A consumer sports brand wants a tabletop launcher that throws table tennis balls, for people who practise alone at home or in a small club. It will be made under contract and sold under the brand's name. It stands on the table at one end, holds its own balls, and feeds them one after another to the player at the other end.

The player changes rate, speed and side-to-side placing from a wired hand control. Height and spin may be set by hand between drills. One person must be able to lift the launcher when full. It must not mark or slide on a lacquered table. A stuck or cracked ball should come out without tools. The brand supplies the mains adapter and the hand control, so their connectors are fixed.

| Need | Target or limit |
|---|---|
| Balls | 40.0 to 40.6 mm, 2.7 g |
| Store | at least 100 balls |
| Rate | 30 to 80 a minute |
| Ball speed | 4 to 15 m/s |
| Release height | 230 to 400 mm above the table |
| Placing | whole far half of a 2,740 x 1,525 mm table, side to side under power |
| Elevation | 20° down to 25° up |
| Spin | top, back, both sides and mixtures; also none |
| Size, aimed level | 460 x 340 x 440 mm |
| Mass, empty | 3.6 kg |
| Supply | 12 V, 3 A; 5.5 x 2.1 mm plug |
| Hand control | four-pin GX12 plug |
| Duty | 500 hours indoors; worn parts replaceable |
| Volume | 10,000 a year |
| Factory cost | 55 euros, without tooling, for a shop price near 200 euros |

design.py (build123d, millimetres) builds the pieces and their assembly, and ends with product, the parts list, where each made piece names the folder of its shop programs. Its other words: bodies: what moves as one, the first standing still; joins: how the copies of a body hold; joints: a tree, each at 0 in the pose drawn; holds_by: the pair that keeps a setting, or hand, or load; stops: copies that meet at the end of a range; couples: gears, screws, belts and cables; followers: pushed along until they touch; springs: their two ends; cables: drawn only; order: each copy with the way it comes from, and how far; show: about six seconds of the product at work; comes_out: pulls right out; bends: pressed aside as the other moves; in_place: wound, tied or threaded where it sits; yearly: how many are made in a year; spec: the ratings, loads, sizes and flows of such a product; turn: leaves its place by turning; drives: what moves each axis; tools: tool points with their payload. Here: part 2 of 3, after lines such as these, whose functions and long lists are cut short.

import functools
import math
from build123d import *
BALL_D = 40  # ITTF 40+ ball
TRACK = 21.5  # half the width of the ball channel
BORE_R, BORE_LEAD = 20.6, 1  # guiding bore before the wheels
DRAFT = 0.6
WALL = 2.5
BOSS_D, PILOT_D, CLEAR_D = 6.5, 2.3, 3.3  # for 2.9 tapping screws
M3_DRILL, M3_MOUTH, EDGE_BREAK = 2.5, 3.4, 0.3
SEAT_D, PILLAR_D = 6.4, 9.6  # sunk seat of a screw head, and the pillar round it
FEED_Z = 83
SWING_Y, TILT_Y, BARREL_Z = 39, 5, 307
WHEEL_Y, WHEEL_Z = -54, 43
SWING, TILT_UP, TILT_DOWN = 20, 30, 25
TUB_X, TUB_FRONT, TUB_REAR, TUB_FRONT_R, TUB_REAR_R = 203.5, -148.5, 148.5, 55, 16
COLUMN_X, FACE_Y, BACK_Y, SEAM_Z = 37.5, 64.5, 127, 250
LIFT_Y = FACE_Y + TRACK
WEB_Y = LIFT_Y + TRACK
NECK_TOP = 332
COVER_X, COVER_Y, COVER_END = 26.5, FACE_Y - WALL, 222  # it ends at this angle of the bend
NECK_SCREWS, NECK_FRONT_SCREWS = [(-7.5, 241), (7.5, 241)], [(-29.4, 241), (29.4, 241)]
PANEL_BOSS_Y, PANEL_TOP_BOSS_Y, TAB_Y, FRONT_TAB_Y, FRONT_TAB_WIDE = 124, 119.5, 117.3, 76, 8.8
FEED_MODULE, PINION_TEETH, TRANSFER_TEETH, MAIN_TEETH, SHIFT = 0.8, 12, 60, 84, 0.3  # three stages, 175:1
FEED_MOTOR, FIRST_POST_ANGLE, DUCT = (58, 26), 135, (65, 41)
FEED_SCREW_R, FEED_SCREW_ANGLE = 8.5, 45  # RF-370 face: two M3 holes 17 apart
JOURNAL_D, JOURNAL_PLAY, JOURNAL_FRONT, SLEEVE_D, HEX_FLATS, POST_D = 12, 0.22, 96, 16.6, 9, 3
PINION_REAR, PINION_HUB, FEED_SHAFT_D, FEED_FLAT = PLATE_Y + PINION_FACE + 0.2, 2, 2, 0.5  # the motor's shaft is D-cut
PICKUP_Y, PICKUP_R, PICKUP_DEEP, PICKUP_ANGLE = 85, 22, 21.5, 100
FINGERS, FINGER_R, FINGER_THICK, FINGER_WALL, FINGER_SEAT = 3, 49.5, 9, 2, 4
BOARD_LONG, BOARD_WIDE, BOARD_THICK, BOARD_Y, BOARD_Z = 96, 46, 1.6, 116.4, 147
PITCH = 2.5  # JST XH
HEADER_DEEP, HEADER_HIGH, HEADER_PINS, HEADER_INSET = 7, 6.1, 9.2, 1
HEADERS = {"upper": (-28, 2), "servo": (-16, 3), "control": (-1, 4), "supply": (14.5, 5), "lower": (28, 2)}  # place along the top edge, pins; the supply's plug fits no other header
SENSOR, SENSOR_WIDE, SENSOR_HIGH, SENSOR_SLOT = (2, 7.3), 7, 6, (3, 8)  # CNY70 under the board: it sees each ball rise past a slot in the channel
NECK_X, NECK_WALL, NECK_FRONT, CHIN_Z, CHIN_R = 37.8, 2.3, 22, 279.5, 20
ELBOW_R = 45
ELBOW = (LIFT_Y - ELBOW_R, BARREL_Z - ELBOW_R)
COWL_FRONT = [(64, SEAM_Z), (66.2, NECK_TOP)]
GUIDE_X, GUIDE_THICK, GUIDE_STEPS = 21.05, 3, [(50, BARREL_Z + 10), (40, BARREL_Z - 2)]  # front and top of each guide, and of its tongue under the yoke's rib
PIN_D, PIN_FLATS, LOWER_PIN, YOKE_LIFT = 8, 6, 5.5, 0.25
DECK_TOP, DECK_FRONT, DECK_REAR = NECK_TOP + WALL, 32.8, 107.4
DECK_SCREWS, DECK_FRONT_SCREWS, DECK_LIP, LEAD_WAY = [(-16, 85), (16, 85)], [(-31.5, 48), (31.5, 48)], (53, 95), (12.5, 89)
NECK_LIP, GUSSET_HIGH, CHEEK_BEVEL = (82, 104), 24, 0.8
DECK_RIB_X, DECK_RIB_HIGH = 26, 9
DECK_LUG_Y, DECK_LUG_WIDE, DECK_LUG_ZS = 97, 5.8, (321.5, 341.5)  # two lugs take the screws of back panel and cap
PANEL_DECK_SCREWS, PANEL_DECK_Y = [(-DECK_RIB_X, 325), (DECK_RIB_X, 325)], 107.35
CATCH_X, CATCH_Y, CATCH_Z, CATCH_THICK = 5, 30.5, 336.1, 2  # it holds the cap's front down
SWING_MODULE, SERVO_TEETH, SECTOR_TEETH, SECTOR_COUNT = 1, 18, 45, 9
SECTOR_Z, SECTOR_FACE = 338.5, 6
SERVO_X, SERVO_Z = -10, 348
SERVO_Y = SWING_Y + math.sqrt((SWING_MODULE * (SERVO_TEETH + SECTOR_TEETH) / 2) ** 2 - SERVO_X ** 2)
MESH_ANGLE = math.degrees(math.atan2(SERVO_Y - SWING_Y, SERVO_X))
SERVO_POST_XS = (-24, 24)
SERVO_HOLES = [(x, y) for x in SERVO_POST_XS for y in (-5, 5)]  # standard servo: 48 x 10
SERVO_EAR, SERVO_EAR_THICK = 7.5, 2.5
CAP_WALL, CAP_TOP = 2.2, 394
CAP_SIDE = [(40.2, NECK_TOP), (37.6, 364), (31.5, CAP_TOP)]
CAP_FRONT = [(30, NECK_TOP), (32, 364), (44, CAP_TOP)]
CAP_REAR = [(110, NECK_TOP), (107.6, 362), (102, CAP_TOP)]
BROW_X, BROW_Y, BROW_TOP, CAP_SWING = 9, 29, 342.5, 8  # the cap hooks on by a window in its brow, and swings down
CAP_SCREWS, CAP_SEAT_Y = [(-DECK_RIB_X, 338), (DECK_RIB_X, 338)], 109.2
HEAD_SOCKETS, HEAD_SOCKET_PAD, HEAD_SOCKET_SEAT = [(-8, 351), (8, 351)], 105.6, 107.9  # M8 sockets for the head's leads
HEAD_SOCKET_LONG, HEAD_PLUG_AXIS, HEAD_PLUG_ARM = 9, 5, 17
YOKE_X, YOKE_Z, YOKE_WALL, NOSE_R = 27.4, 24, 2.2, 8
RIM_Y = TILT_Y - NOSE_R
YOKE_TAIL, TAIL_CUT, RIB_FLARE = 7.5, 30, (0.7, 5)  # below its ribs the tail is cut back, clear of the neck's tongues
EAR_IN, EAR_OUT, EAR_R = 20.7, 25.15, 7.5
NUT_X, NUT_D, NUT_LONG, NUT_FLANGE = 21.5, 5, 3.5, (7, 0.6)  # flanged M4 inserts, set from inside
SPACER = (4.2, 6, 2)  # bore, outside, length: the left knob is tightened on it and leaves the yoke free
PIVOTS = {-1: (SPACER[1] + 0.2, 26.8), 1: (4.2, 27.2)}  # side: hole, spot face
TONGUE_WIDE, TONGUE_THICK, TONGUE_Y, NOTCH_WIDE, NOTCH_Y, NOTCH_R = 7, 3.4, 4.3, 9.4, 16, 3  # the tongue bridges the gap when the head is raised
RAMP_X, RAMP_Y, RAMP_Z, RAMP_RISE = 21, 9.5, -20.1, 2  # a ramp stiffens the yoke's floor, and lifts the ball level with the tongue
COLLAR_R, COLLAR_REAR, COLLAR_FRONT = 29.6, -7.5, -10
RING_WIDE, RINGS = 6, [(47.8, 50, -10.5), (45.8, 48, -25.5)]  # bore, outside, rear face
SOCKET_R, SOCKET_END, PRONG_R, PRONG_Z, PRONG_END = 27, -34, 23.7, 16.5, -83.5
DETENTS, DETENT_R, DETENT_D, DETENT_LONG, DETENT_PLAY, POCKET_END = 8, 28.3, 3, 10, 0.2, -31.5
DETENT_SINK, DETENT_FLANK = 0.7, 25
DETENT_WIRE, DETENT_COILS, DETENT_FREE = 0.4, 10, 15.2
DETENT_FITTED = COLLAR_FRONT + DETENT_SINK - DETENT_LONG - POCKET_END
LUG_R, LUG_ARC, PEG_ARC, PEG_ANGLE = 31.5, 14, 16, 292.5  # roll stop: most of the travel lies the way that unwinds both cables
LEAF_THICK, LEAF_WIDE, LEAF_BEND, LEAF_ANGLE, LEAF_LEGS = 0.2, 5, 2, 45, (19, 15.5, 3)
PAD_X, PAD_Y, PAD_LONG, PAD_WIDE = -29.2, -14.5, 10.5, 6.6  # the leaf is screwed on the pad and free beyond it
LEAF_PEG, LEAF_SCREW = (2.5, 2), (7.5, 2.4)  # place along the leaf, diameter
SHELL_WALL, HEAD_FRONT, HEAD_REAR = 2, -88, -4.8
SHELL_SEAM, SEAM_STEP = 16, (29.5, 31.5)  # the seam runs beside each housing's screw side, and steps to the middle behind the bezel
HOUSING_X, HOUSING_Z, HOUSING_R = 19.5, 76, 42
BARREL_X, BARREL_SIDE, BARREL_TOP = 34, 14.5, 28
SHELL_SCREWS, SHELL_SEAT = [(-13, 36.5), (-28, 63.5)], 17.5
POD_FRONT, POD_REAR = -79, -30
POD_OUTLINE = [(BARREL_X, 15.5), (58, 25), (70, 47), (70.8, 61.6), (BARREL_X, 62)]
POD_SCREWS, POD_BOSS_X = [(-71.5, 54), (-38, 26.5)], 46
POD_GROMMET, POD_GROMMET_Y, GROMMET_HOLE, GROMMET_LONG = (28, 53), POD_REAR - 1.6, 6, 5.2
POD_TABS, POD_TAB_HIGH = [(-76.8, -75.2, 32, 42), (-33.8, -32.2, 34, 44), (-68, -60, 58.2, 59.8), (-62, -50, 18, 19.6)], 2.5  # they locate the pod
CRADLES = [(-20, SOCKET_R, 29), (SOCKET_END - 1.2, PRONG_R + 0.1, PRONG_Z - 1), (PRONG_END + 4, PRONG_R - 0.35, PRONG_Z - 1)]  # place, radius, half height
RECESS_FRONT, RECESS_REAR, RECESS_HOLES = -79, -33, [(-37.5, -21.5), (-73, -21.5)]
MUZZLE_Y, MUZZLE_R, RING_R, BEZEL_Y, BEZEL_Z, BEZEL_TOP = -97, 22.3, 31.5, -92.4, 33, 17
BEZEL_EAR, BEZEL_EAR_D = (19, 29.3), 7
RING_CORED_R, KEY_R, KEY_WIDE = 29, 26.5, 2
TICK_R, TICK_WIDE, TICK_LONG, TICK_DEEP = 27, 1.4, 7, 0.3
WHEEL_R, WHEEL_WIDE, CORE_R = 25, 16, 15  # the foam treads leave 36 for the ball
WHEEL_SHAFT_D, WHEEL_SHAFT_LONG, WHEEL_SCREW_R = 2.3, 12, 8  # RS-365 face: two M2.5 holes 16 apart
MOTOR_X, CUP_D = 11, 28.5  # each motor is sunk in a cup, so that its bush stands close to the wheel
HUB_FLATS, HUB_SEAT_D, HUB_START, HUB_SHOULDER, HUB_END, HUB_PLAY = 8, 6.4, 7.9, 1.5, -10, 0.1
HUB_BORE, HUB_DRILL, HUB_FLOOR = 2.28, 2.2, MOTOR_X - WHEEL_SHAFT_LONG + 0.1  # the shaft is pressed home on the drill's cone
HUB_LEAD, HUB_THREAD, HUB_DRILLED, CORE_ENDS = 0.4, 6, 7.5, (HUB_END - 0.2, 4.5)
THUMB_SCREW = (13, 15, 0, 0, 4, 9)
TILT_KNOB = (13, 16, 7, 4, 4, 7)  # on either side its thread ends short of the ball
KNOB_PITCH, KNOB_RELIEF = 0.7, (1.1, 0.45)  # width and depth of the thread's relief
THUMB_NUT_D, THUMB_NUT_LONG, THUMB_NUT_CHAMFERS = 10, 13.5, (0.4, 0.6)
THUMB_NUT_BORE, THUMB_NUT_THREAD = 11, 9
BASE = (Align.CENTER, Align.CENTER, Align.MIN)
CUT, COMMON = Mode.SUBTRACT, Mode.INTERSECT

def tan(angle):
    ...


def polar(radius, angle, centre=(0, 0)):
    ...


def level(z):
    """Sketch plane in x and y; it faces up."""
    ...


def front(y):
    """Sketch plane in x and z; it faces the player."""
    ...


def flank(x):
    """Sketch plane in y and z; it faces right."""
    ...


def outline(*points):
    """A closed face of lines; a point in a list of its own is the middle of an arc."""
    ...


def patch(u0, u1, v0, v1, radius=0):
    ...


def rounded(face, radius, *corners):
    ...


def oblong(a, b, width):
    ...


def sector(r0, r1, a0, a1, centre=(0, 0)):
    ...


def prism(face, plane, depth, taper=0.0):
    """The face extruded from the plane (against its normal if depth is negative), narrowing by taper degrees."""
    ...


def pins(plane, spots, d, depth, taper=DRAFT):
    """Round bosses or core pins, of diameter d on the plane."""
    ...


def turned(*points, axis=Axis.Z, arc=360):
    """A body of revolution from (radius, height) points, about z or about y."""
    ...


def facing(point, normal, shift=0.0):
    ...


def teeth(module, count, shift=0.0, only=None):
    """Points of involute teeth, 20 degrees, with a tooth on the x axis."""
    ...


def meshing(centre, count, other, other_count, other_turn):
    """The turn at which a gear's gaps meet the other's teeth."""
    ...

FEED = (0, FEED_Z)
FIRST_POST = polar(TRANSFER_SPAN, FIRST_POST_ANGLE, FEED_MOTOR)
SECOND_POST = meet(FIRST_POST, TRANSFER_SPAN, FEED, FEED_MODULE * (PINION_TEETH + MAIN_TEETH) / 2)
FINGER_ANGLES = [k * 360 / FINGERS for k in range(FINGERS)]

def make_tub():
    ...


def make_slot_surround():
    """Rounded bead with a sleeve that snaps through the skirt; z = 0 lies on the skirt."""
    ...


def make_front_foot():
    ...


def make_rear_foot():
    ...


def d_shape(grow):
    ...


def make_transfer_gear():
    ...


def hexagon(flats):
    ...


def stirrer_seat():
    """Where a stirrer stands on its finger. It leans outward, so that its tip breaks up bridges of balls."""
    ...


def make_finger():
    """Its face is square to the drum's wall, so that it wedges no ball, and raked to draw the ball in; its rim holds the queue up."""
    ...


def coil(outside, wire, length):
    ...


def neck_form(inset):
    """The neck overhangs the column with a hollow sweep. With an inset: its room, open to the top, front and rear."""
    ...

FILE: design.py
@functools.cache
def cowl(grow):
    """The hood that turns the queue forward; grow = 0 gives the room of the balls."""
    r, low = ELBOW_R + TRACK + grow, SEAM_Z - 4 + 2 * grow
    (y0, z0), (y1, z1) = COWL_FRONT
    with BuildPart() as hood:
        add(prism(outline((COVER_Y, low), (ELBOW[0] + r + 0.25, low), polar(r, 1, ELBOW), [polar(r, 40, ELBOW)], polar(r, 72, ELBOW)), flank(-30), 60))
        add(prism(patch(-TRACK - 0.6 - grow, TRACK + 0.6 + grow, 40, 120), level(low), 85, DRAFT), mode=COMMON)
        split(bisect_by=facing((0, y0, z0), (0, z1 - z0, y0 - y1)))
    return hood.part


def swing_stops():
    """Bevels inside the neck's cheeks: the yoke's sides meet them just past the working swing."""
    x, y = NECK_X - NECK_WALL + CHEEK_BEVEL, NECK_FRONT
    wedge = lambda s: outline((s * (x + tan(SWING)), y - 1), (s * (x - 8 * tan(SWING)), y + 8), (s * (x - 6), y + 8), (s * (x - 6), y - 1))
    return [prism(wedge(s), level(NECK_TOP), CHIN_Z + WALL - NECK_TOP, DRAFT) for s in (-1, 1)]


def pillar_cores():
    return pins(level(CHIN_Z - 4), DECK_FRONT_SCREWS, 4.2, NECK_TOP - 15 - CHIN_Z + 4)


def make_neck():
    floor = CHIN_Z + WALL
    with BuildPart() as guides:  # cheeks and a rail that lead the ball on to the yoke
        for s in (-1, 1):
            for y, top in GUIDE_STEPS:
                add(prism(patch(s * GUIDE_X, s * (GUIDE_X + GUIDE_THICK), y - 0.6, 70), level(SEAM_Z), top - SEAM_Z, DRAFT))
        rail_r = ELBOW_R - TRACK
        rail = outline((SWING_Y + 9, CHIN_Z - 4), (SWING_Y + 9.1, polar(rail_r, 72, ELBOW)[1]), [polar(rail_r, 45, ELBOW)], polar(rail_r, 12, ELBOW), (FACE_Y - 0.3, 258))
        add(prism(rail, flank(-2), 4) & prism(patch(-1.3, 1.3, SWING_Y, LIFT_Y), level(255), 35, DRAFT))
        # pillars for the deck's front screws, webbed to the sides
        add(pins(level(NECK_TOP), DECK_FRONT_SCREWS, BOSS_D, CHIN_Z - NECK_TOP - 4, -DRAFT))
        for x, y in DECK_FRONT_SCREWS:
            add(prism(patch(x, math.copysign(NECK_X - 1.5, x), y - 1.6, y + 1.6), level(NECK_TOP - 0.5), CHIN_Z - NECK_TOP, -DRAFT))
        add(neck_form(0), mode=COMMON)
    with BuildPart() as neck:
        add(neck_form(0))
        add(neck_form(WALL), mode=CUT)
        add([cowl(WALL), guides.part])
        add(pins(level(NECK_TOP), DECK_SCREWS, BOSS_D, -21, -DRAFT))
        for x, _ in NECK_SCREWS:  # gussets from the hood to the tab
            gusset = outline((WEB_Y - 4, SEAM_Z + 1), (TAB_Y + WALL, SEAM_Z + 1), (WEB_Y - 1, SEAM_Z + GUSSET_HIGH), (WEB_Y - 4, SEAM_Z + GUSSET_HIGH))
            add(prism(gusset, flank(x - 2), 4) & prism(patch(x - 1, x + 1, LIFT_Y, BACK_Y), level(SEAM_Z), GUSSET_HIGH, DRAFT))
        add(swing_stops(), mode=CUT)
        add(cowl(0), mode=CUT)
        add(pins(level(NECK_TOP), DECK_SCREWS + DECK_FRONT_SCREWS, PILOT_D, -13) + pillar_cores(), mode=CUT)
        # lower swing bearing with its thrust pad
        add(pins(level(floor - 1), [(0, SWING_Y)], PIN_D + 5, BARREL_Z - YOKE_Z - floor + 0.95))
        add(pins(level(floor - 1), [(0, SWING_Y)], PIN_D + 5, BARREL_Z - YOKE_Z - LOWER_PIN - floor + 1))
        add(pins(level(BARREL_Z - YOKE_Z), [(0, SWING_Y)], PIN_D + 0.3, -LOWER_PIN), mode=CUT)
        # lips that locate it in the column, notches for the leads, and a tab behind and two in front for its screws
        for s in (-1, 1):
            add(prism(patch(s * (COLUMN_X - 4.9), s * (COLUMN_X - 3.2), *NECK_LIP), level(SEAM_Z + 1), -4.5, 2))
            add(prism(patch(s * (TRACK + 4), s * (TRACK + 11.5), 106, BACK_Y), level(SEAM_Z - 1), 4), mode=CUT)
        for x, wide, y in ((0, 25, TAB_Y), *[(x, FRONT_TAB_WIDE, FRONT_TAB_Y) for x, _ in NECK_FRONT_SCREWS]):
            add(prism(patch(x - wide / 2, x + wide / 2, y - 0.09, y + WALL + 0.09), level(SEAM_Z + 1), -15, DRAFT))
        add(pins(front(TAB_Y - 1), NECK_SCREWS, CLEAR_D, -5, 0) + pins(front(FRONT_TAB_Y - 1), NECK_FRONT_SCREWS, CLEAR_D, -5, 0), mode=CUT)
    return neck.part


SERVO_SCREWS = [(x, SERVO_Y + y) for x, y in SERVO_HOLES]
SECTOR_HALF = SECTOR_COUNT * 180 / SECTOR_TEETH


def deck_cores():
    return pins(level(NECK_TOP), SERVO_SCREWS, 3.6, 11)


def deck_pilots():
    """Two pilot holes in each lug, and a pocket between them that keeps its walls even."""
    low, high = PANEL_DECK_SCREWS[0][1] + 3.2, CAP_SCREWS[0][1] - 3.2
    pockets = [prism(oblong((x, low + 1), (x, high - 1), PILOT_D), front(DECK_REAR + 1), DECK_REAR - DECK_LUG_Y - 1, DRAFT) for x, _ in CAP_SCREWS]
    return pins(front(DECK_REAR + 1), CAP_SCREWS + PANEL_DECK_SCREWS, PILOT_D, DECK_REAR - DECK_LUG_Y) + pockets


def make_deck():
    """Roof of the neck: upper swing bearing, servo posts, and the seats of cap and back panel."""
    post_top, r, (low, high), half = SERVO_Z + SERVO_EAR, ELBOW_R + TRACK, DECK_LUG_ZS, DECK_LUG_WIDE / 2
    lug = outline((DECK_LUG_Y - 1, NECK_TOP), (DECK_REAR, NECK_TOP), (DECK_REAR - 0.1, high - 3.5), (DECK_REAR - 0.9, high), (DECK_LUG_Y - 1, high))
    catch = outline((SWING_Y - 2, NECK_TOP), (DECK_FRONT - 0.05, NECK_TOP), (DECK_FRONT - 0.15, CATCH_Z), (CATCH_Y, CATCH_Z), (CATCH_Y + 0.5, CATCH_Z + CATCH_THICK), (SWING_Y - 2, CATCH_Z + CATCH_THICK))
    with BuildPart() as deck:
        add(prism(patch(-NECK_X + 0.3, NECK_X - 0.3, DECK_FRONT, DECK_REAR, 3), level(NECK_TOP), WALL, 1))
        add(prism(catch, flank(-CATCH_X), 2 * CATCH_X) & prism(patch(-CATCH_X, CATCH_X, 0, SWING_Y), level(NECK_TOP), 10, DRAFT))
        for x, _ in CAP_SCREWS:
            plan = patch(x - half, x + half, DECK_LUG_Y, DECK_REAR)
            add([prism(plan, level(NECK_TOP), low - NECK_TOP, DRAFT), prism(plan, level(NECK_TOP), high - NECK_TOP, DRAFT) & prism(lug, flank(x - 5), 10)])
        # bearing boss with its thrust pad, and the servo's posts with their webs
        add(pins(level(DECK_TOP), [(0, SWING_Y)], PIN_D + 4, SECTOR_Z - DECK_TOP - 0.3) + pins(level(NECK_TOP), [(0, SWING_Y)], PIN_D + 4, BARREL_Z + YOKE_Z + YOKE_LIFT - NECK_TOP))
        add(pins(level(post_top), SERVO_SCREWS, BOSS_D - 0.3, DECK_TOP - post_top, -DRAFT))
        for x in SERVO_POST_XS:
            add(prism(patch(x - 1, x + 1, SERVO_Y - 4, SERVO_Y + 4), level(DECK_TOP), post_top - DECK_TOP - 1, DRAFT))
        # ribs above, which bear a lift by the head; locating lips and the ball's guide rail below
        add(prism(patch(-DECK_RIB_X, DECK_RIB_X, SWING_Y - 1, SWING_Y + 1), level(DECK_TOP), SECTOR_Z - DECK_TOP - 0.8, DRAFT))
        for s in (-1, 1):
            add(prism(patch(s * DECK_RIB_X - 1, s * DECK_RIB_X + 1, SWING_Y - 3, DECK_LUG_Y + 1), level(DECK_TOP), DECK_RIB_HIGH, DRAFT))
            add(prism(patch(s * (NECK_X - NECK_WALL - 1.9), s * (NECK_X - NECK_WALL - 0.2), *DECK_LIP), level(NECK_TOP), -3, 2))
        rail = outline((SWING_Y + 9.5, NECK_TOP), (SWING_Y + 9.6, polar(r, 83.5, ELBOW)[1]), [polar(r, 76, ELBOW)], polar(r, 68, ELBOW), (polar(r, 68, ELBOW)[0] + 0.2, NECK_TOP))
        add(prism(rail, flank(-2), 4) & prism(patch(-1, 1, SWING_Y, LIFT_Y), level(NECK_TOP), -12, DRAFT))
        add(pins(level(SECTOR_Z), [(0, SWING_Y)], PIN_D + 0.36, NECK_TOP - SECTOR_Z - 1) + pins(level(NECK_TOP), DECK_SCREWS + DECK_FRONT_SCREWS, CLEAR_D, WALL, 0), mode=CUT)
        add(pins(level(post_top), SERVO_SCREWS, PILOT_D, -10) + deck_cores() + deck_pilots(), mode=CUT)
        add(prism(patch(-LEAD_WAY[0], *LEAD_WAY, DECK_REAR + 5, 3), level(NECK_TOP), WALL), mode=CUT)  # way for the leads
    return deck.part


def flatted(grow):
    """The swing pin's end, with two flats."""
    r, x = PIN_D / 2 + grow, PIN_FLATS / 2 + grow
    y = math.sqrt(r * r - x * x)
    return outline((x, -y), (x, y), [(0, r)], (-x, y), (-x, -y), [(0, -r)])


def make_sector():
    """Its middle tooth lies on the x axis."""
    root, side = SWING_MODULE * (SECTOR_TEETH / 2 - 1.25), SECTOR_COUNT // 2
    with BuildPart() as gear:
        extrude(outline((0, 0), polar(root, -SECTOR_HALF), *teeth(SWING_MODULE, SECTOR_TEETH, only=range(-side, side + 1)), polar(root, SECTOR_HALF)), SECTOR_FACE)
        Cylinder(PIN_D / 2 + 1.6, SECTOR_FACE, align=BASE)
        add(prism(sector(7.5, root - 2.2, 14 - SECTOR_HALF, SECTOR_HALF - 14), level(SECTOR_FACE), 2.2 - SECTOR_FACE, 2), mode=CUT)
        extrude(Rot(0, 0, -MESH_ANGLE) * flatted(0.04), SECTOR_FACE, mode=CUT)
    return gear.part


def spline_shape():
    """Servo output spline, 25 teeth on 5.9."""
    return outline(*[polar(2.95 - 0.25 * (k % 2), k * 7.2) for k in range(50)])


def make_servo_pinion():
    face = SECTOR_FACE + 1.5
    with BuildPart() as pinion:
        extrude(outline(*teeth(SWING_MODULE, SERVO_TEETH)), face)
        extrude(level(face) * spline_shape(), -3.5, mode=CUT)
        add(pins(Plane.XY, [(0, 0)], 9.5, 2, 3), mode=CUT)
        Hole(CLEAR_D / 2)
    return pinion.part


@functools.cache
def cap_form(inset):
    shrunk = lambda line, way: [(u + way * inset * (1 + 0.03 * k), z - inset * (k == 2)) for k, (u, z) in enumerate(line)]
    (a, b, c), ahead, (d, e, f) = shrunk(CAP_SIDE, -1), shrunk(CAP_FRONT, 1), shrunk(CAP_REAR, -1)
    flip = lambda p: (-p[0], p[1])
    with BuildPart() as form:
        add(prism(outline(a, [b], c, flip(c), [flip(b)], flip(a)), front(120), 100))
        add(prism(rounded(outline(*ahead, f, [e], d), 20, ahead[1]), flank(-50), 100), mode=COMMON)
        fillet([k for k in edges() if abs(k.center().X) > 20 and NECK_TOP + 1 < k.center().Z < c[1] - 0.5], 3.5 - inset)
        if not inset:
            fillet(faces().sort_by(Axis.Z)[-1].edges(), 1.8)
    return form.part


def cap_holes():
    screws = pins(front(104), CAP_SCREWS, CLEAR_D, -8, 0) + pins(front(CAP_SEAT_Y), CAP_SCREWS, SEAT_D, -3, 0)
    return screws + pins(front(104), HEAD_SOCKETS, 8.2, -8, 0) + pins(front(HEAD_SOCKET_SEAT), HEAD_SOCKETS, 13, -4, 0)


def cap_window():
    return prism(patch(-CATCH_X - 0.3, CATCH_X + 0.3, CATCH_Z - 0.35, CATCH_Z + CATCH_THICK + 0.3), front(DECK_FRONT), 6, -DRAFT)


def make_cap():
    (x, z), (_, brow_rear) = HEAD_SOCKETS[1], CAP_FRONT[:2]
    with BuildPart() as pad:  # flat seat for the sockets' flanges
        add(prism(patch(-x - 7, x + 7, HEAD_SOCKET_PAD + 0.08, 112), level(z - 7), 20, -DRAFT))
        add(cap_form(CAP_WALL / 2), mode=COMMON)
    with BuildPart() as cap:
        add(prism(patch(-BROW_X, BROW_X, BROW_Y, brow_rear[0]), level(NECK_TOP), BROW_TOP - NECK_TOP, DRAFT))
        fillet(faces().sort_by(Axis.Z)[-1].edges().sort_by(Axis.Y)[0], 1)
        add(cap_form(0))
        add(cap_form(CAP_WALL), mode=CUT)
        add(pad.part)
        add([*cap_holes(), cap_window()], mode=CUT)
    return cap.part


def yoke_side(rear):
    """The yoke from the side: its front edges touch the nose, and lean by the two tilt limits."""
    nose = (TILT_Y, 0)
    upper, lower = polar(NOSE_R, 180 - TILT_UP, nose), polar(NOSE_R, 180 + TILT_DOWN, nose)
    high = YOKE_Z + 20
    return outline((upper[0] + (high - upper[1]) * tan(TILT_UP), high), upper, [polar(NOSE_R, 180, nose)], lower, (lower[0] + (high + lower[1]) * tan(TILT_DOWN), -high), (rear, -high), (rear, high))


def yoke_room():
    return prism(patch(-YOKE_X + YOKE_WALL, YOKE_X - YOKE_WALL, -YOKE_Z + YOKE_WALL, YOKE_Z - YOKE_WALL, 1), front(RIM_Y), RIM_Y - SWING_Y - 8, DRAFT)


def rib_flares():
    """Lead-ins at the rear ends of the ribs."""
    wide, long = RIB_FLARE
    flare = lambda s: outline((s * 15, SWING_Y - long), (s * BORE_R, SWING_Y - long), (s * (BORE_R + 2 * wide), SWING_Y + long), (s * 15, SWING_Y + long))
    return [prism(flare(s), level(-2), 4) for s in (-1, 1)]


def floor_ramp(keep):
    """The ramp (BOTTOM), or the room above it (TOP)."""
    block = prism(patch(-RAMP_X, RAMP_X, 1 - YOKE_Z, RAMP_Z + 4), front(SWING_Y + 8), SWING_Y + 8 - RAMP_Y, DRAFT)
    return block.split(facing((0, RAMP_Y, RAMP_Z), (0, tan(RAMP_RISE), 1)), keep)


def tail_cuts():
    reach = YOKE_X + 2 - YOKE_TAIL
    wedge = lambda s: outline((s * YOKE_TAIL, SWING_Y), (s * (YOKE_X + 2), SWING_Y - reach * tan(TAIL_CUT)), (s * (YOKE_X + 2), SWING_Y))
    return [prism(wedge(s), level(-30), 30).split(facing((0, SWING_Y, -1.4), (0, -tan(DRAFT), 1)), Keep.BOTTOM) for s in (-1, 1)]


def make_yoke():
    top = SECTOR_Z - BARREL_Z
    with BuildPart() as yoke:
        add(prism(patch(-YOKE_X, YOKE_X, -YOKE_Z, YOKE_Z, 2), front(RIM_Y), RIM_Y - SWING_Y - 8, DRAFT))
        add(yoke_room(), mode=CUT)
        add(floor_ramp(Keep.BOTTOM))
        for s in (-1, 1):  # ribs that keep the ball off the ears
            add(prism(patch(s * BORE_R, s * (YOKE_X - 1), -1.2, 1.2), front(SWING_Y), SWING_Y - TILT_Y - EAR_R - 1, DRAFT))
        add(prism(yoke_side(SWING_Y + 10), flank(-30), 60), mode=COMMON)
        half, flare = NOTCH_WIDE / 2, (NOTCH_Y - RIM_Y) * tan(DRAFT)
        notch = rounded(outline((-half - flare, RIM_Y), (half + flare, RIM_Y), (half, NOTCH_Y), (-half, NOTCH_Y)), NOTCH_R, (half, NOTCH_Y), (-half, NOTCH_Y))
        add(prism(notch, level(RAMP_Z + 1), -YOKE_Z - RAMP_Z - 2), mode=CUT)  # notch for the tube's tongue
        tail = outline((-30, -10), (30, -10), (30, SWING_Y), (YOKE_TAIL, SWING_Y), [(0, SWING_Y + YOKE_TAIL)], (-YOKE_TAIL, SWING_Y), (-30, SWING_Y))
        add(prism(tail, level(-30), 60), mode=COMMON)
        add(rib_flares() + tail_cuts(), mode=CUT)
        # swing pins on their shoulders
        for s in (-1, 1):
            add(pins(level(s * (YOKE_Z - 1)), [(0, SWING_Y)], PIN_D + 4, s, 0))
        add(pins(level(-YOKE_Z), [(0, SWING_Y)], PIN_D, -LOWER_PIN, 0) + pins(level(YOKE_Z), [(0, SWING_Y)], PIN_D, top - YOKE_Z, 0))
        add(prism(Pos(0, SWING_Y) * flatted(0), level(top), SECTOR_FACE - 0.1))
        chamfer(faces().sort_by(Axis.Z)[0].edges() + faces().sort_by(Axis.Z)[-1].edges(), 0.4)
        add(pins(level(-YOKE_Z - LOWER_PIN), [(0, SWING_Y)], 3.6, LOWER_PIN, 1) + pins(level(top + SECTOR_FACE), [(0, SWING_Y)], PILOT_D, -11), mode=CUT)
        # tilt pivots, spot-faced
        for s, (hole, seat) in PIVOTS.items():
            add(pins(flank(0), [(TILT_Y, 0)], hole, s * 30, 0) + pins(flank(s * seat), [(TILT_Y, 0)], 9.6, s, 0), mode=CUT)
    return yoke.part


# ================================================================ tubes
def make_rear_tube():
    """It tilts with its two ears, and the head rolls on it."""
    (big, _, big_y), (small, _, small_y) = RINGS
    big, small, end, throat = big / 2 - 0.12, small / 2 - 0.12, small_y - RING_WIDE, RIM_Y - BORE_LEAD / tan(30)
    with BuildPart() as tube:
        add(turned((0, RIM_Y), (24.3, RIM_Y), (24.4, COLLAR_REAR), (COLLAR_R, COLLAR_REAR), (COLLAR_R, COLLAR_FRONT), (big + 0.06, COLLAR_FRONT), (big - 0.1, small_y + 0.2),
                   (small + 0.03, small_y + 0.2), (small - 0.04, end + 0.4), (small - 0.4, end), (0, end), axis=Axis.Y))
        for s in (-1, 1):
            ear = outline((COLLAR_REAR, -EAR_R - 0.2), polar(EAR_R, -89, (TILT_Y, 0)), [(TILT_Y + EAR_R, 0)], polar(EAR_R, 89, (TILT_Y, 0)), (COLLAR_REAR, EAR_R + 0.2))
            add(prism(patch(s * EAR_IN, s * EAR_OUT, -10, 10), front(COLLAR_REAR), -22, DRAFT) & prism(ear, flank(-30), 60))
            # hole for the insert, and a recess for its flange
            r = NUT_FLANGE[0] / 2 + 0.1
            recess = outline((TILT_Y + 9, r + 0.1), (TILT_Y, r), [(TILT_Y - r, 0)], (TILT_Y, -r), (TILT_Y + 9, -r - 0.1))
            add(prism(recess, flank(s * 30), -s * 12) & prism(patch(s * (NUT_X - 4), s * (NUT_X - 0.04), -5, 5), front(TILT_Y - r), -14, -DRAFT), mode=CUT)
            add(pins(flank(0), [(TILT_Y, 0)], NUT_D, s * 30, 0), mode=CUT)
        # bore, with a lead-in and a tongue for the ball
        add(pins(front(RIM_Y), [(0, 0)], 2 * BORE_R, RIM_Y - end, -DRAFT) + pins(front(RIM_Y), [(0, 0)], 2 * (BORE_R + BORE_LEAD), 2 * BORE_LEAD, 30), mode=CUT)
        add(prism(patch(-TONGUE_WIDE / 2, TONGUE_WIDE / 2, -BORE_R - TONGUE_THICK, -BORE_R), front(throat), throat - TONGUE_Y, DRAFT))
        # detent notches, and the peg that stops the roll
        deep = DETENT_SINK + DETENT_D / 2 * (1 / math.cos(math.radians(DETENT_FLANK)) - 1)
        notch = prism(outline((COLLAR_FRONT + deep, 0), (COLLAR_FRONT, deep / tan(DETENT_FLANK)), (COLLAR_FRONT, -deep / tan(DETENT_FLANK))), flank(DETENT_R - 2), 5)
        add([notch.rotate(Axis.Y, k * 360 / DETENTS) for k in range(DETENTS)], mode=CUT)
        add(prism(sector(SOCKET_R + 0.4, COLLAR_R - 0.1, PEG_ANGLE - PEG_ARC / 2, PEG_ANGLE + PEG_ARC / 2), front(COLLAR_FRONT), 3, DRAFT))
    return tube.part


def roll_ring(bore, outside):
    with BuildPart() as ring:
        Cylinder(outside / 2, RING_WIDE, align=BASE)
        Cylinder(bore / 2, RING_WIDE, align=BASE, mode=CUT)
        chamfer(edges().filter_by(GeomType.CIRCLE).filter_by(lambda e: e.center().Z > 1), EDGE_BREAK)
    return ring.part


def make_rear_ring():
    return roll_ring(*RINGS[0][:2])


def make_front_ring():
    return roll_ring(*RINGS[1][:2])


def socket_room():
    (_, big, big_y), (_, small, small_y) = RINGS
    step, floor = big_y - RING_WIDE, small_y - RING_WIDE - 0.3
    return turned((0, big_y), (big / 2 + 0.17, big_y), (big / 2 + 0.1, step), (small / 2 + 0.26, step), (small / 2 + 0.1, floor), (0, floor), axis=Axis.Y)


def leaf_pilot():
    return pins(flank(PAD_X - 1), [(PAD_Y - LEAF_SCREW[0], 0)], 1.8, 7, 0)


def detent_pocket():
    """It is drilled, so that it guides the pin closely."""
    r, start = (DETENT_D + DETENT_PLAY) / 2, RINGS[0][2]
    return Pos(DETENT_R, 0) * turned((0, start), (r, start), (r, POCKET_END), (0, POCKET_END - r * tan(20)), axis=Axis.Y)


def make_front_tube():
    """Socket of the roll bearing, and two side rails that guide the ball between the wheels."""
    start, long = RINGS[0][2], SOCKET_END - PRONG_END
    with BuildPart() as tube:
        add(pins(front(start), [(0, 0)], 2 * SOCKET_R, start - SOCKET_END) + pins(front(SOCKET_END), [(0, 0)], 2 * PRONG_R, long))
        add(prism(sector(SOCKET_R - 1, LUG_R, -LUG_ARC / 2, LUG_ARC / 2), front(start), start - POCKET_END + 2.5, DRAFT))
        # pad for the leaf, with a peg and a pilot hole
        add(prism(patch(PAD_Y - PAD_LONG, PAD_Y + 0.3, -PAD_WIDE / 2, PAD_WIDE / 2), flank(PAD_X), 4, -DRAFT))
        add(pins(flank(PAD_X), [(PAD_Y - LEAF_PEG[0], 0)], LEAF_PEG[1], -1.2, 3))
        add([socket_room(), *leaf_pilot()], mode=CUT)
        add(pins(front(SOCKET_END + 3), [(0, 0)], 2 * BORE_R, long + 3, -DRAFT), mode=CUT)
        for s in (-1, 1):
            add(prism(patch(-30, 30, s * (PRONG_Z + 0.5), s * 30), front(SOCKET_END), long, -DRAFT), mode=CUT)
        add(prism(patch(-30, -10, -LEAF_WIDE / 2 - 1, LEAF_WIDE / 2 + 1), front(SOCKET_END), long, -DRAFT), mode=CUT)
        add(detent_pocket(), mode=CUT)
    return tube.part


def make_detent_pin():
    r = DETENT_D / 2
    with BuildPart() as pin:
        add(turned((0, 0), [polar(r, -45, (0, r))], (r, r), (r, DETENT_LONG), (0, DETENT_LONG)))
    return pin.part


def make_detent_spring():
    return coil(DETENT_D, DETENT_WIRE, DETENT_FITTED)


def make_retaining_spring():
    """A leaf that holds the next ball back from the wheels; its root lies on z = 0 along x."""
    here, way, lower, upper = (0, 0), 0, [(0, 0)], [(0, LEAF_THICK)]
    for leg, bend in zip(LEAF_LEGS, (-LEAF_ANGLE, 2 * LEAF_ANGLE, 0)):
        here = polar(leg, way, here)
        lower.append(here)
        upper.append(polar(LEAF_THICK, way + 90, here))
        if bend:
            side = math.copysign(90, bend)
            r_low, r_up = (LEAF_BEND + LEAF_THICK, LEAF_BEND) if bend > 0 else (LEAF_BEND, LEAF_BEND + LEAF_THICK)
            centre = polar(r_low, way + side, here)
            for line, r in ((lower, r_low), (upper, r_up)):
                line += [[polar(r, way - side + bend / 2, centre)], polar(r, way - side + bend, centre)]
            here, way = lower[-1], way + bend
    with BuildPart() as leaf:
        extrude(Plane.XZ * outline(*lower, *reversed(upper)), LEAF_WIDE / 2, both=True)
        add(pins(Plane.XY, [(LEAF_PEG[0], 0)], LEAF_PEG[1] + 0.1, LEAF_THICK, 0) + pins(Plane.XY, [(LEAF_SCREW[0], 0)], LEAF_SCREW[1], LEAF_THICK, 0), mode=CUT)
    return leaf.part


# ================================================================ head
def barrel_section(inset, reach=100):
    """Half the head from the front: the octagonal barrel between the two wheel housings."""
    cut = inset * tan(22.5)
    half = [(-SHELL_SEAM - 1, reach), (HOUSING_X - inset, reach), (HOUSING_X - inset, BARREL_TOP - cut), (BARREL_X - inset, BARREL_SIDE - cut)]
    return outline(*half, *[(x, -z) for x, z in reversed(half)])


@functools.cache
def shell_form(inset):
    y0, y1, z = HEAD_FRONT + inset, HEAD_REAR - inset, HOUSING_Z - inset
    side = rounded(patch(y0, y1, -z, z), HOUSING_R - inset, (y1, -z), (y1, z))
    with BuildPart() as form:
        add(prism(rounded(side, 3.5 - inset, (y0, -z), (y0, z)), flank(-SHELL_SEAM), SHELL_SEAM + BARREL_X + 1, DRAFT))
        add(prism(barrel_section(inset), front(0), 100), mode=COMMON)
        if not inset:
            fillet([e for e in edges() if abs(e.center().X - HOUSING_X) < 0.01 and abs(e.center().Z) > BARREL_TOP + 1], 2.2)
    return form.part


def beyond_seam(reach=400):
    """The other shell's side of the stepped seam."""
    low, high = SEAM_STEP
    upper = [(-reach, reach), (-SHELL_SEAM, reach), (-SHELL_SEAM, high), (0, low)]
    return prism(outline(*upper, (0, -low), (SHELL_SEAM, -high), (SHELL_SEAM, -reach), (-reach, -reach)), front(reach), 2 * reach)


def motor_collar(inset):
    """The box on the shell's side that the pod sits on."""
    return prism(patch(POD_FRONT + 0.6 + inset, POD_REAR - 0.6 - inset, BARREL_SIDE + 1.6 + inset, POD_OUTLINE[-1][1] - 1.2 - inset, 4 - inset), flank(BARREL_X), HOUSING_X - BARREL_X, DRAFT if inset else -DRAFT)


def shell_mouths():
    keyway = prism(patch(0, KEY_R + 0.3, -KEY_WIDE / 2 - 0.15, KEY_WIDE / 2 + 0.15), front(HEAD_FRONT + 3), 4)
    return [keyway, *pins(front(HEAD_FRONT + 3), [(0, 0)], 2 * MUZZLE_R + 4.4, 4, 0), *pins(front(HEAD_REAR + 1), [(0, 0)], 2 * COLLAR_R - 5.6, 4, 0)]


def shell_seats():
    return pins(flank(SHELL_SEAT), [(y, -z) for y, z in SHELL_SCREWS], 5.9, 3, -1)


def motor_cup():
    return pins(flank(MOTOR_X), [(WHEEL_Y, WHEEL_Z)], CUP_D, HOUSING_X - MOTOR_X + 1, -DRAFT)

def make_head_shell():
    """Both halves of the head: above, one wheel's housing with its motor face; below, the other's lid."""
    wheel, plain = (WHEEL_Y, WHEEL_Z), [(y, -z) for y, z in SHELL_SCREWS]
    inner = HOUSING_X - SHELL_WALL
    with BuildPart() as cradles:  # ribs that hold the front tube, notched for its lug
        for y, r, z in CRADLES:
            add(prism(patch(y - 1.1, y + 1.1, -z, z), flank(BARREL_X - 1), 1 - BARREL_X, DRAFT))
            add(pins(front(y + 2), [(0, 0)], 2 * r, 4, 0), mode=CUT)
        add(prism(patch(SOCKET_END - 4, -15, -3.85, 3.85), flank(BARREL_X - SHELL_WALL), -20, -DRAFT), mode=CUT)
        add(shell_form(SHELL_WALL / 2), mode=COMMON)
    with BuildPart() as collar:
        add(motor_collar(0))
        add(motor_collar(SHELL_WALL), mode=CUT)
        add(pins(flank(POD_BOSS_X), POD_SCREWS, 4.6, HOUSING_X - POD_BOSS_X, -DRAFT))
        for tab in POD_TABS:
            add(prism(patch(*tab), flank(BARREL_X + POD_TAB_HIGH), HOUSING_X - BARREL_X - POD_TAB_HIGH, -DRAFT))
        x, z = POD_GROMMET
        add(prism(oblong((x, z), (x + 10, z + 0.001), GROMMET_HOLE), front(POD_REAR), 4), mode=CUT)
    with BuildPart() as shell:
        add(shell_form(0))
        add(collar.part)
        add(shell_form(SHELL_WALL), mode=CUT)
        add(shell_mouths(), mode=CUT)
        add(cradles.part)
        add(beyond_seam(), mode=CUT)
        # screw pillars; a spigot on each upper one enters the other shell
        add(pins(flank(0), SHELL_SCREWS + plain, BOSS_D, inner, -DRAFT) + pins(flank(inner), plain, 8.6, -2, 5))
        add(pins(flank(0), SHELL_SCREWS, 4.5, -1.2, 3))
        add(pins(flank(-1.2), SHELL_SCREWS, PILOT_D + 0.1, inner + 1) + pins(flank(0), plain, CLEAR_D + 0.2, SHELL_SEAT) + pins(flank(0), plain, 4.7, 1.4, 3) + shell_seats(), mode=CUT)
        # the motor's cup and face, and the pod's pilots
        floor = MOTOR_X - SHELL_WALL
        add(pins(flank(floor), [wheel], CUP_D + 2 * SHELL_WALL, HOUSING_X - floor - 0.5, -DRAFT))
        add(motor_cup(), mode=CUT)
        with BuildSketch(flank(floor)):
            with Locations(wheel):
                Circle(10.2 / 2)
                with PolarLocations(WHEEL_SCREW_R, 2):
                    Circle(2.7 / 2)
        extrude(amount=SHELL_WALL, mode=CUT)
        add(pins(flank(POD_BOSS_X), POD_SCREWS, 1.8, -10), mode=CUT)
        # shallow recess with two holes on the free slope of the barrel
        slope = (BARREL_TOP - BARREL_SIDE) / (BARREL_X - HOUSING_X)
        on_slope = lambda z: BARREL_X - (z - BARREL_SIDE) / slope
        add(prism(outline((on_slope(17) - 0.8, -17), (BARREL_X + 2, -16.9), (BARREL_X + 2, -26.2), (on_slope(26) - 0.8, -26)), front(RECESS_REAR), RECESS_REAR - RECESS_FRONT), mode=CUT)
        add(pins(flank(BARREL_X), RECESS_HOLES, 3.4, -13, 0), mode=CUT)
    return shell.part


@functools.cache
def pod_form(inset):
    (x0, low), belly, knee, (tip, high), (_, top) = POD_OUTLINE
    side = outline((x0, low + inset), [(belly[0] - inset * 0.6, belly[1] + inset * 0.8)], (knee[0] - inset, knee[1] + inset * 0.2), (tip - inset, high - inset), (x0, top - inset))
    with BuildPart() as form:
        add(prism(rounded(rounded(side, 4.5 - inset, (tip, high)), 20, knee), front(0), 100))
        add(prism(patch(POD_FRONT + inset, POD_REAR - inset, 0, 70), flank(x0), 40, DRAFT), mode=COMMON)
        fillet([e for e in edges() if abs(e.center().Y - (POD_FRONT + POD_REAR) / 2) > 15 and e.center().X > x0 + 1], 3.5 - inset)
    return form.part


def pod_seats():
    return pins(flank(POD_BOSS_X + SHELL_WALL), POD_SCREWS, 4.7, 26, -DRAFT)


def make_motor_pod():
    with BuildPart() as pillars:
        add(pins(flank(POD_BOSS_X), POD_SCREWS, 7.4, 26, -DRAFT))
        add(pod_form(SHELL_WALL / 2), mode=COMMON)
    with BuildPart() as pod:
        add(pod_form(0))
        add(pod_form(SHELL_WALL), mode=CUT)
        add(pillars.part)
        add(pod_seats() + pins(flank(POD_BOSS_X), POD_SCREWS, 2.5, SHELL_WALL, 0), mode=CUT)
    return pod.part


def make_spin_ring():
    """Muzzle ring on an octagonal bezel with four ears. It is keyed and bonded to one shell, so that the other comes off."""
    half = [(BEZEL_TOP, BEZEL_Z), (BARREL_X, BARREL_SIDE + 1), (BARREL_X, -BARREL_SIDE - 1), (BEZEL_TOP, -BEZEL_Z)]
    bezel = outline(*half, *[(-x, z) for x, z in reversed(half)])
    with BuildPart() as ring:
        add(prism(bezel.fillet_2d(3, bezel.vertices()), front(HEAD_FRONT), HEAD_FRONT - BEZEL_Y, 2))
        chamfer(faces().sort_by(Axis.Y)[0].edges(), 0.8)
        with BuildPart(mode=Mode.PRIVATE) as ear:
            add(pins(front(HEAD_FRONT), [(0, 0)], BEZEL_EAR_D, HEAD_FRONT - BEZEL_Y + 0.9, 2))
            fillet(ear.faces().sort_by(Axis.Y)[0].edges(), 1)
        add([Pos(s * BEZEL_EAR[0], 0, t * BEZEL_EAR[1]) * ear.part for s in (-1, 1) for t in (-1, 1)])
        add(pins(front(BEZEL_Y), [(0, 0)], 2 * RING_R, BEZEL_Y - MUZZLE_Y, 2) + pins(front(HEAD_FRONT), [(0, 0)], 2 * MUZZLE_R + 4.1, HEAD_FRONT - PRONG_END + 0.3))
        add(pins(front(HEAD_FRONT + 5), [(0, 0)], 2 * MUZZLE_R - 0.3, HEAD_FRONT + 5 - MUZZLE_Y, -DRAFT), mode=CUT)
        fillet(faces().sort_by(Axis.Y)[0].edges(), 1)
        add(turned((MUZZLE_R + 2.05, HEAD_FRONT), (RING_CORED_R + 0.12, HEAD_FRONT), (RING_CORED_R, MUZZLE_Y + 2.4), (MUZZLE_R + 2.2, MUZZLE_Y + 2.4), axis=Axis.Y), mode=CUT)
        add(prism(patch(MUZZLE_R + 1, KEY_R, -KEY_WIDE / 2, KEY_WIDE / 2), front(MUZZLE_Y + 2), MUZZLE_Y - HEAD_FRONT - 0.5, DRAFT))
        # a tick marks each mixed spin
        with BuildSketch(front(MUZZLE_Y)):
            with PolarLocations(TICK_R, DETENTS // 2, 360 / DETENTS):
                Rectangle(TICK_WIDE, TICK_LONG)
        extrude(amount=-TICK_DEEP, mode=CUT)
    return ring.part


# ================================================================ throwing wheels, about z; the motor lies toward +z
def tapped_m3(thread_deep, drilled):
    """A countersunk M3 hole that rises from z = 0 and ends in the drill's point."""
    r = M3_DRILL / 2
    return turned((0, 0), (M3_MOUTH / 2, 0), (1.5, M3_MOUTH / 2 - 1.5), (1.5, thread_deep), (r, thread_deep), (r, drilled), (0, drilled + r * tan(20)))


def make_wheel_hub():
    """Hexagon bar with a round seat: it stays on the motor, and the wheel slips off."""
    seat, bore, drill, corner = HUB_SEAT_D / 2, HUB_BORE / 2, HUB_DRILL / 2, HUB_FLATS / math.sqrt(3)
    with BuildPart() as hub:
        add(turned((0, HUB_END), (seat - HUB_LEAD, HUB_END), (seat, HUB_END + HUB_LEAD), (seat, HUB_SHOULDER), (corner + 0.1, HUB_SHOULDER), (corner + 0.1, HUB_START), (0, HUB_START)))
        extrude(level(HUB_END) * hexagon(HUB_FLATS), HUB_START - HUB_END, mode=COMMON)
        add(turned((0, HUB_FLOOR - drill * tan(20)), (drill, HUB_FLOOR), (drill, HUB_FLOOR + 0.5), (bore, HUB_FLOOR + 0.5), (bore, HUB_START - EDGE_BREAK), (bore + EDGE_BREAK, HUB_START), (0, HUB_START)), mode=CUT)
        add(Pos(0, 0, HUB_END) * tapped_m3(HUB_THREAD, HUB_DRILLED), mode=CUT)
    return hub.part


def make_wheel_core():
    half, bore, (low, high) = WHEEL_WIDE / 2, (HUB_SEAT_D + HUB_PLAY) / 2, CORE_ENDS
    with BuildPart() as core:
        add(turned((bore, low), (5.4, low), (5.6, -1.2), (CORE_R - 2.3, -1.2), (CORE_R - 2.1, -half), (CORE_R - 0.1, -half), (CORE_R, 0), (CORE_R - 0.1, half),
                   (CORE_R - 2.1, half), (CORE_R - 2.3, 1.2), (6.4, 1.2), (6.3, high), (bore, high)))
        extrude(level(HUB_SHOULDER) * hexagon(HUB_FLATS + 2 * HUB_PLAY), high - HUB_SHOULDER, mode=CUT)
    return core.part


def make_tread():
    half = WHEEL_WIDE / 2
    with BuildPart() as tread:
        add(turned((CORE_R - 0.1, -half), (WHEEL_R - 0.1, -half), (WHEEL_R, 0), (WHEEL_R - 0.1, half), (CORE_R - 0.1, half), (CORE_R, 0)))
    return tread.part


# ================================================================ knurled knobs; z = 0 is the face that clamps
def knob(d, long, neck, neck_long, thread, thread_long):
    top, (wide, deep) = neck_long + long, KNOB_RELIEF
    under = [(neck / 2, 0), (neck / 2, neck_long)] if neck else []
    with BuildPart() as screw:
        add(turned((0, -thread_long), (thread / 2 - 0.5, -thread_long), (thread / 2, 0.5 - thread_long), (thread / 2, -wide), (thread / 2 - deep, -wide), (thread / 2 - deep, 0), *under,
                   (d / 2 - 0.5, neck_long), (d / 2, neck_long + 0.5), (d / 2, top - 1), (d / 2 - 1, top), (0, top)))
    return screw.part


def make_thumb_screw():
    return knob(*THUMB_SCREW)


def make_tilt_knob():
    return knob(*TILT_KNOB)


def make_thumb_nut():
    r, (foot, top) = THUMB_NUT_D / 2, THUMB_NUT_CHAMFERS
    with BuildPart() as nut:
        add(turned((0, 0), (r - foot, 0), (r, foot), (r, THUMB_NUT_LONG - top), (r - top, THUMB_NUT_LONG), (0, THUMB_NUT_LONG)))
        add(tapped_m3(THUMB_NUT_THREAD, THUMB_NUT_BORE), mode=CUT)
    return nut.part


# ================================================================ bought parts
def pan_screw(d, length, head_d, head_high, point):
    with BuildPart() as screw:
        add(turned((0, -length), (d / 2 - point / 2, -length), (d / 2, point - length), (d / 2, 0), (head_d / 2, 0), (head_d / 2, head_high / 2), (head_d * 0.3, head_high), (0, head_high)))
        with Locations((0, 0, head_high)):
            for turn in (0, 90):
                Box(d, d / 4, head_high, rotation=(0, 0, turn), mode=CUT)
    return screw.part


def countersunk_screw(d, length):
    with BuildPart() as screw:
        add(turned((0, -length), (d / 2, -length), (d / 2, -0.62 * d), (1.12 * d, 0), (0, 0)))
        extrude(hexagon(2), -1.1, mode=CUT)
    return screw.part


def tapping(d, length):
    return pan_screw(d, length, round(1.9 * d, 1), round(0.83 * d, 1), 0.8 * d)


def sleeve(bore, outside, length, z=0):
    with BuildPart() as part:
        with Locations((0, 0, z)):
            Cylinder(outside / 2, length, align=BASE)
            if bore:
                Cylinder(bore / 2, length, align=BASE, mode=CUT)
    return part.part


def hex_nut(thread, flats, high):
    with BuildPart() as nut:
        extrude(hexagon(flats), high)
        Cylinder(thread / 2, high, align=BASE, mode=CUT)
    return nut.part


def motor_case(d, long, boss_d, boss_long, shaft, screw_r, screw):
    """Brushed can motor; its face lies on z = 0, and its two tags stand behind."""
    with BuildPart() as case:
        add(turned((0, boss_long), (boss_d / 2, boss_long), (boss_d / 2, 0), (d / 2 - 0.8, 0), (d / 2, -0.8), (d / 2, -long), (4, -long), (4, -long - 2), (0, -long - 2)))
        with Locations(*[(0, s * (d / 2 - 3.5), -long - 1.5) for s in (-1, 1)]):
            Box(2.8, 0.5, 3)
        add(pins(level(boss_long), [(0, 0)], shaft + 0.06, -long - boss_long, 0) + pins(Plane.XY, [(-screw_r, 0), (screw_r, 0)], screw, -4, 0), mode=CUT)
    return case.part


def make_wheel_motor():
    return motor_case(27.7, 32.6, 10, 2.6, WHEEL_SHAFT_D, WHEEL_SCREW_R, 2.5)


def make_wheel_rotor():
    r, tip = WHEEL_SHAFT_D / 2, WHEEL_SHAFT_LONG
    with BuildPart() as shaft:
        add(turned((0, -32.5), (r, -32.5), (r, tip - 0.7), (r - 0.3, tip), (0, tip)))
    return shaft.part


def make_feed_motor():
    return motor_case(24.4, 30.8, 6.4, 1.7, 2, FEED_SCREW_R, 3)


def make_feed_rotor():
    with BuildPart() as shaft:
        add(sleeve(0, FEED_SHAFT_D, 33.9, -30.7))
        extrude(level(3.2) * d_shape(0), 6.3)
    return shaft.part


def make_servo():
    """Standard size, 40 x 20; the output stands on the origin."""
    with BuildPart() as case:
        add(prism(patch(-10, 30, -10, 10, 1.5), Plane.XY, -36.5))
        add(prism(patch(-17, 37, -9.5, 9.5, 1.5), level(-SERVO_EAR), -SERVO_EAR_THICK))
        Cylinder(6, 1.5, align=BASE)
        add(pins(level(-SERVO_EAR), [(x - SERVO_X, y) for x, y in SERVO_HOLES], 3.6, -SERVO_EAR_THICK, 0) + pins(level(1.5), [(0, 0)], 5.5, -8, 0), mode=CUT)
    return case.part


def make_servo_output():
    with BuildPart() as output:
        add(pins(level(-6.4), [(0, 0)], 5.4, 8, 0))
        extrude(level(1.6) * spline_shape(), 3.9)
        add(pins(level(5.5), [(0, 0)], 3, -6, 0), mode=CUT)
    return output.part


def make_grommet():
    """Its groove is 2.4 wide, about z = 0."""
    with BuildPart() as grommet:
        r, end = GROMMET_HOLE / 2, GROMMET_LONG / 2
        add(turned((1.55, -end), (3.8, -end), (4.3, -1.2), (r, -1.2), (r, 1.2), (4.3, 1.2), (3.8, end), (1.55, end)))
    return grommet.part


def make_cable_tie():
    """Drawn tight round a 3 mm cable, behind its grommet."""
    with BuildPart() as tie:
        add(sleeve(3, 5, 2.5))
        add(prism(patch(-2, 2, 2, 5), Plane.XY, 2.5))
    return tie.part


def header(count):
    """JST XH side-entry header on z = 0; its mouth lies on y = 0 and faces +y."""
    half = (count - 1) * PITCH / 2 + 2.45
    with BuildPart() as shroud:
        add(prism(patch(-half, half, -HEADER_DEEP, 0), Plane.XY, HEADER_HIGH))
        for s in (-1, 1):  # cheeks beside the bent pins
            add(prism(patch(s * half, s * (half - 0.8), -HEADER_PINS - 2.3, -HEADER_DEEP), Plane.XY, 3.4))
        add(prism(patch(0.8 - half, half - 0.8, -5, 0), level(0.9), 4.2), mode=CUT)
        add(prism(patch(-0.6, 0.6, -5, 0), level(5.1), 1), mode=CUT)
    return shroud.part


def plug(count):
    half = (count - 1) * PITCH / 2 + 1.675
    with BuildPart() as housing:
        add(prism(patch(-half, half, -5, 2.5), level(0.875), 4.25))
        add(prism(patch(-0.5, 0.5, -4, 2.5), level(5.1), 0.7))  # key
    return housing.part


def make_switch():
    with BuildPart() as switch:
        add(prism(patch(-9.5, 9.5, -6.35, 6.35), Plane.XY, -11))
        add(prism(patch(-3.9, 3.9, -2.4, 2.4), level(-11), -6))
        add(prism(patch(-10.5, 10.5, -7.5, 7.5), Plane.XY, 2))
        add(prism(outline((-8, 2), (8, 2), (8, 5), (-8, 3)), front(5), 10))
    return switch.part


def make_jack():
    with BuildPart() as jack:
        add(turned((0, -13), (3.25, -13), (3.25, -8), (4, -8), (4, 0), (5, 0), (5, 2), (2.8, 2), (2.8, -7), (0, -7)))
    return jack.part


def make_control_socket():
    """GX12, four pins; its flange bears on the inside of the panel, at z = 0."""
    with BuildPart() as socket:
        add(turned((0, -7), (4, -7), (4, -2), (7.5, -2), (7.5, 0), (6, 0), (6, 10), (4.6, 10), (4.6, 2), (0, 2)))
        add(pins(level(2), [polar(2.3, 45 + 90 * k) for k in range(4)], 1, 6, 0))
    return socket.part


def make_head_socket():
    """M8, three pins, keyed; its flange bears on the inside of the cap, at z = 0."""
    with BuildPart() as socket:
        add(turned((0, -6), (3, -6), (3, -2), (5.5, -2), (5.5, 0), (4, 0), (4, HEAD_SOCKET_LONG), (2.8, HEAD_SOCKET_LONG), (2.8, 3), (0, 3)))
    return socket.part


def make_head_plug():
    """Angled M8 snap plug, moulded on the lead; z = 0 lies on the socket's mouth, and the lead leaves along x."""
    with BuildPart() as moulded:
        add(turned((0, -6), (2.8, -6), (2.8, 0), (4.5, 0), (4.5, 8), (3.5, 9.5), (0, 9.5)))
        add(pins(flank(0), [(0, HEAD_PLUG_AXIS)], 7, HEAD_PLUG_ARM, 3))
    return moulded.part


def make_pivot_nut():
    """z = 0 lies under its flange."""
    d, thick = NUT_FLANGE
    with BuildPart() as nut:
        add(turned((2, -NUT_LONG), (NUT_D / 2, -NUT_LONG), (NUT_D / 2, 0), (d / 2, 0), (d / 2, thick), (2, thick)))
    return nut.part


def make_ball_sensor():
    """It stands on z = 0; emitter and receiver look along z."""
    with BuildPart() as sensor:
        Box(SENSOR_WIDE, SENSOR_WIDE, SENSOR_HIGH, align=BASE)
        add(pins(level(SENSOR_HIGH), [(0, -1.4), (0, 1.4)], 2.4, -0.3, 0), mode=CUT)
    return sensor.part


def make_ball():
    with BuildPart() as ball:
        Sphere(BALL_D / 2)
    return ball.part


# ================================================================ places
def at_front(spot, y, turn=0):
    """A piece whose z points at the player."""
    return Location(front(y)) * Location((*spot, 0), (0, 0, turn))


def at_rear(spot, y, turn=0):
    """A piece whose z points to the rear."""
    return at_front(spot, y, turn) * Rot(180, 0, 0)


def at_flank(x, spot, way=1):
    """A piece whose z points right (1) or left (-1), and its x along y."""
    return Location(Plane((x, *spot), x_dir=(0, 1, 0), z_dir=(way, 0, 0)))


HOME = Location()
BARREL = Pos(0, 0, BARREL_Z)
HALVES = [BARREL, BARREL * Rot(0, 180, 0)]
PICKUP = at_front(FEED, PICKUP_Y, PICKUP_ANGLE)
SERVO = Pos(SERVO_X, SERVO_Y, SERVO_Z) * Rot(180, 0, 0)
BOARD = Location(Plane((0, BOARD_Y, BOARD_Z), x_dir=(-1, 0, 0), z_dir=(0, 1, 0)))
SECOND_TURN = meshing(SECOND_POST, PINION_TEETH, FEED, MAIN_TEETH, PICKUP_ANGLE)
FIRST_TURN = meshing(FIRST_POST, PINION_TEETH, SECOND_POST, TRANSFER_TEETH, SECOND_TURN)
PINION_TURN = meshing(FEED_MOTOR, PINION_TEETH, FIRST_POST, TRANSFER_TEETH, FIRST_TURN)
SERVO_TURN = meshing((SERVO_X, SERVO_Y), SERVO_TEETH, (0, SWING_Y), SECTOR_TEETH, MESH_ANGLE)
SERVO_PINION_Z = SERVO_Z - 2 - SECTOR_FACE - 1.5
SOCKETS = {name: BOARD * Pos(-x, BOARD_WIDE / 2 - HEADER_INSET, BOARD_THICK) for name, (x, _) in HEADERS.items()}
SOCKETS["feed"] = BOARD * Pos(HEADER_INSET - BOARD_LONG / 2, 0, BOARD_THICK) * Rot(0, 0, 90)
TWO_PIN = [SOCKETS[name] for name in ("feed", "upper", "lower")]
QUEUE = [(0, LIFT_Y, FEED_Z + FINGER_R + BALL_D * (k + 0.5)) for k in range(3)]  # the queue goes on through neck and yoke, seven balls in all
WHEEL = at_flank(0, (WHEEL_Y, WHEEL_Z))
WHEEL_MOTOR = at_flank(MOTOR_X, (WHEEL_Y, WHEEL_Z), -1)
KNOB_SEATS = [(1, PIVOTS[1][1]), (-1, NUT_X + NUT_LONG + 0.02 + SPACER[2])]  # side, and where its washer lies: on the yoke, and on the spacer
LEAF = BARREL * Location(Plane((PAD_X, PAD_Y, 0), x_dir=(0, -1, 0), z_dir=(-1, 0, 0)))
HEAD_PLUGS = [at_rear(spot, HEAD_SOCKET_PAD + HEAD_SOCKET_LONG, turn) for spot, turn in zip(HEAD_SOCKETS, (180, 0))]
FOOT_CORNERS = lambda y, r, arc, ways: [Pos(s * (TUB_X - r), y, 0) * Rot(0, 0, way - arc / 2) for s, way in zip((-1, 1), ways)]

if __name__ == "__main__":
    screw, long_screw, short_screw, shell_screw, pod_screw = tapping(2.9, 9.5), tapping(2.9, 13), tapping(2.9, 8), tapping(2.9, 25), tapping(2.2, 9.5)
    m3_screw, m25_screw, m3_washer, pivot_nut = pan_screw(3, 6, 5.6, 2.4, 0.4), pan_screw(2.5, 5, 5, 2.1, 0.3), sleeve(3.2, 9, 0.8), make_pivot_nut()
    surround, front_foot, rear_foot, thumb_screw, thumb_nut = make_slot_surround(), make_front_foot(), make_rear_foot(), make_thumb_screw(), make_thumb_nut()
    transfer_gear, finger, grommet, tie, ball = make_transfer_gear(), make_finger(), make_grommet(), make_cable_tie(), make_ball()
    shell, pod, hub, core, tread, wheel_motor, wheel_rotor = make_head_shell(), make_motor_pod(), make_wheel_hub(), make_wheel_core(), make_tread(), make_wheel_motor(), make_wheel_rotor()
    rim_insert, stud_insert, stud, post, two_pin_header, two_pin_plug = sleeve(4, 5, 6, -6), sleeve(3, 4, 4, -4), sleeve(0, 3, 14, -14), sleeve(0, POST_D, 18), header(2), plug(2)
    sunk_screw, head_socket, head_plug, m8_nut = countersunk_screw(3, 6), make_head_socket(), make_head_plug(), hex_nut(8, 10, 2)
    knob_washer, tilt_knob = sleeve(4.3, 9, 0.8), make_tilt_knob()
    stirrer_places = [PICKUP * Rot(0, 0, a) * stirrer_seat() for a in FINGER_ANGLES]
    assembly = Compound(children=[
        HOME * make_tub(),  # Tub-1
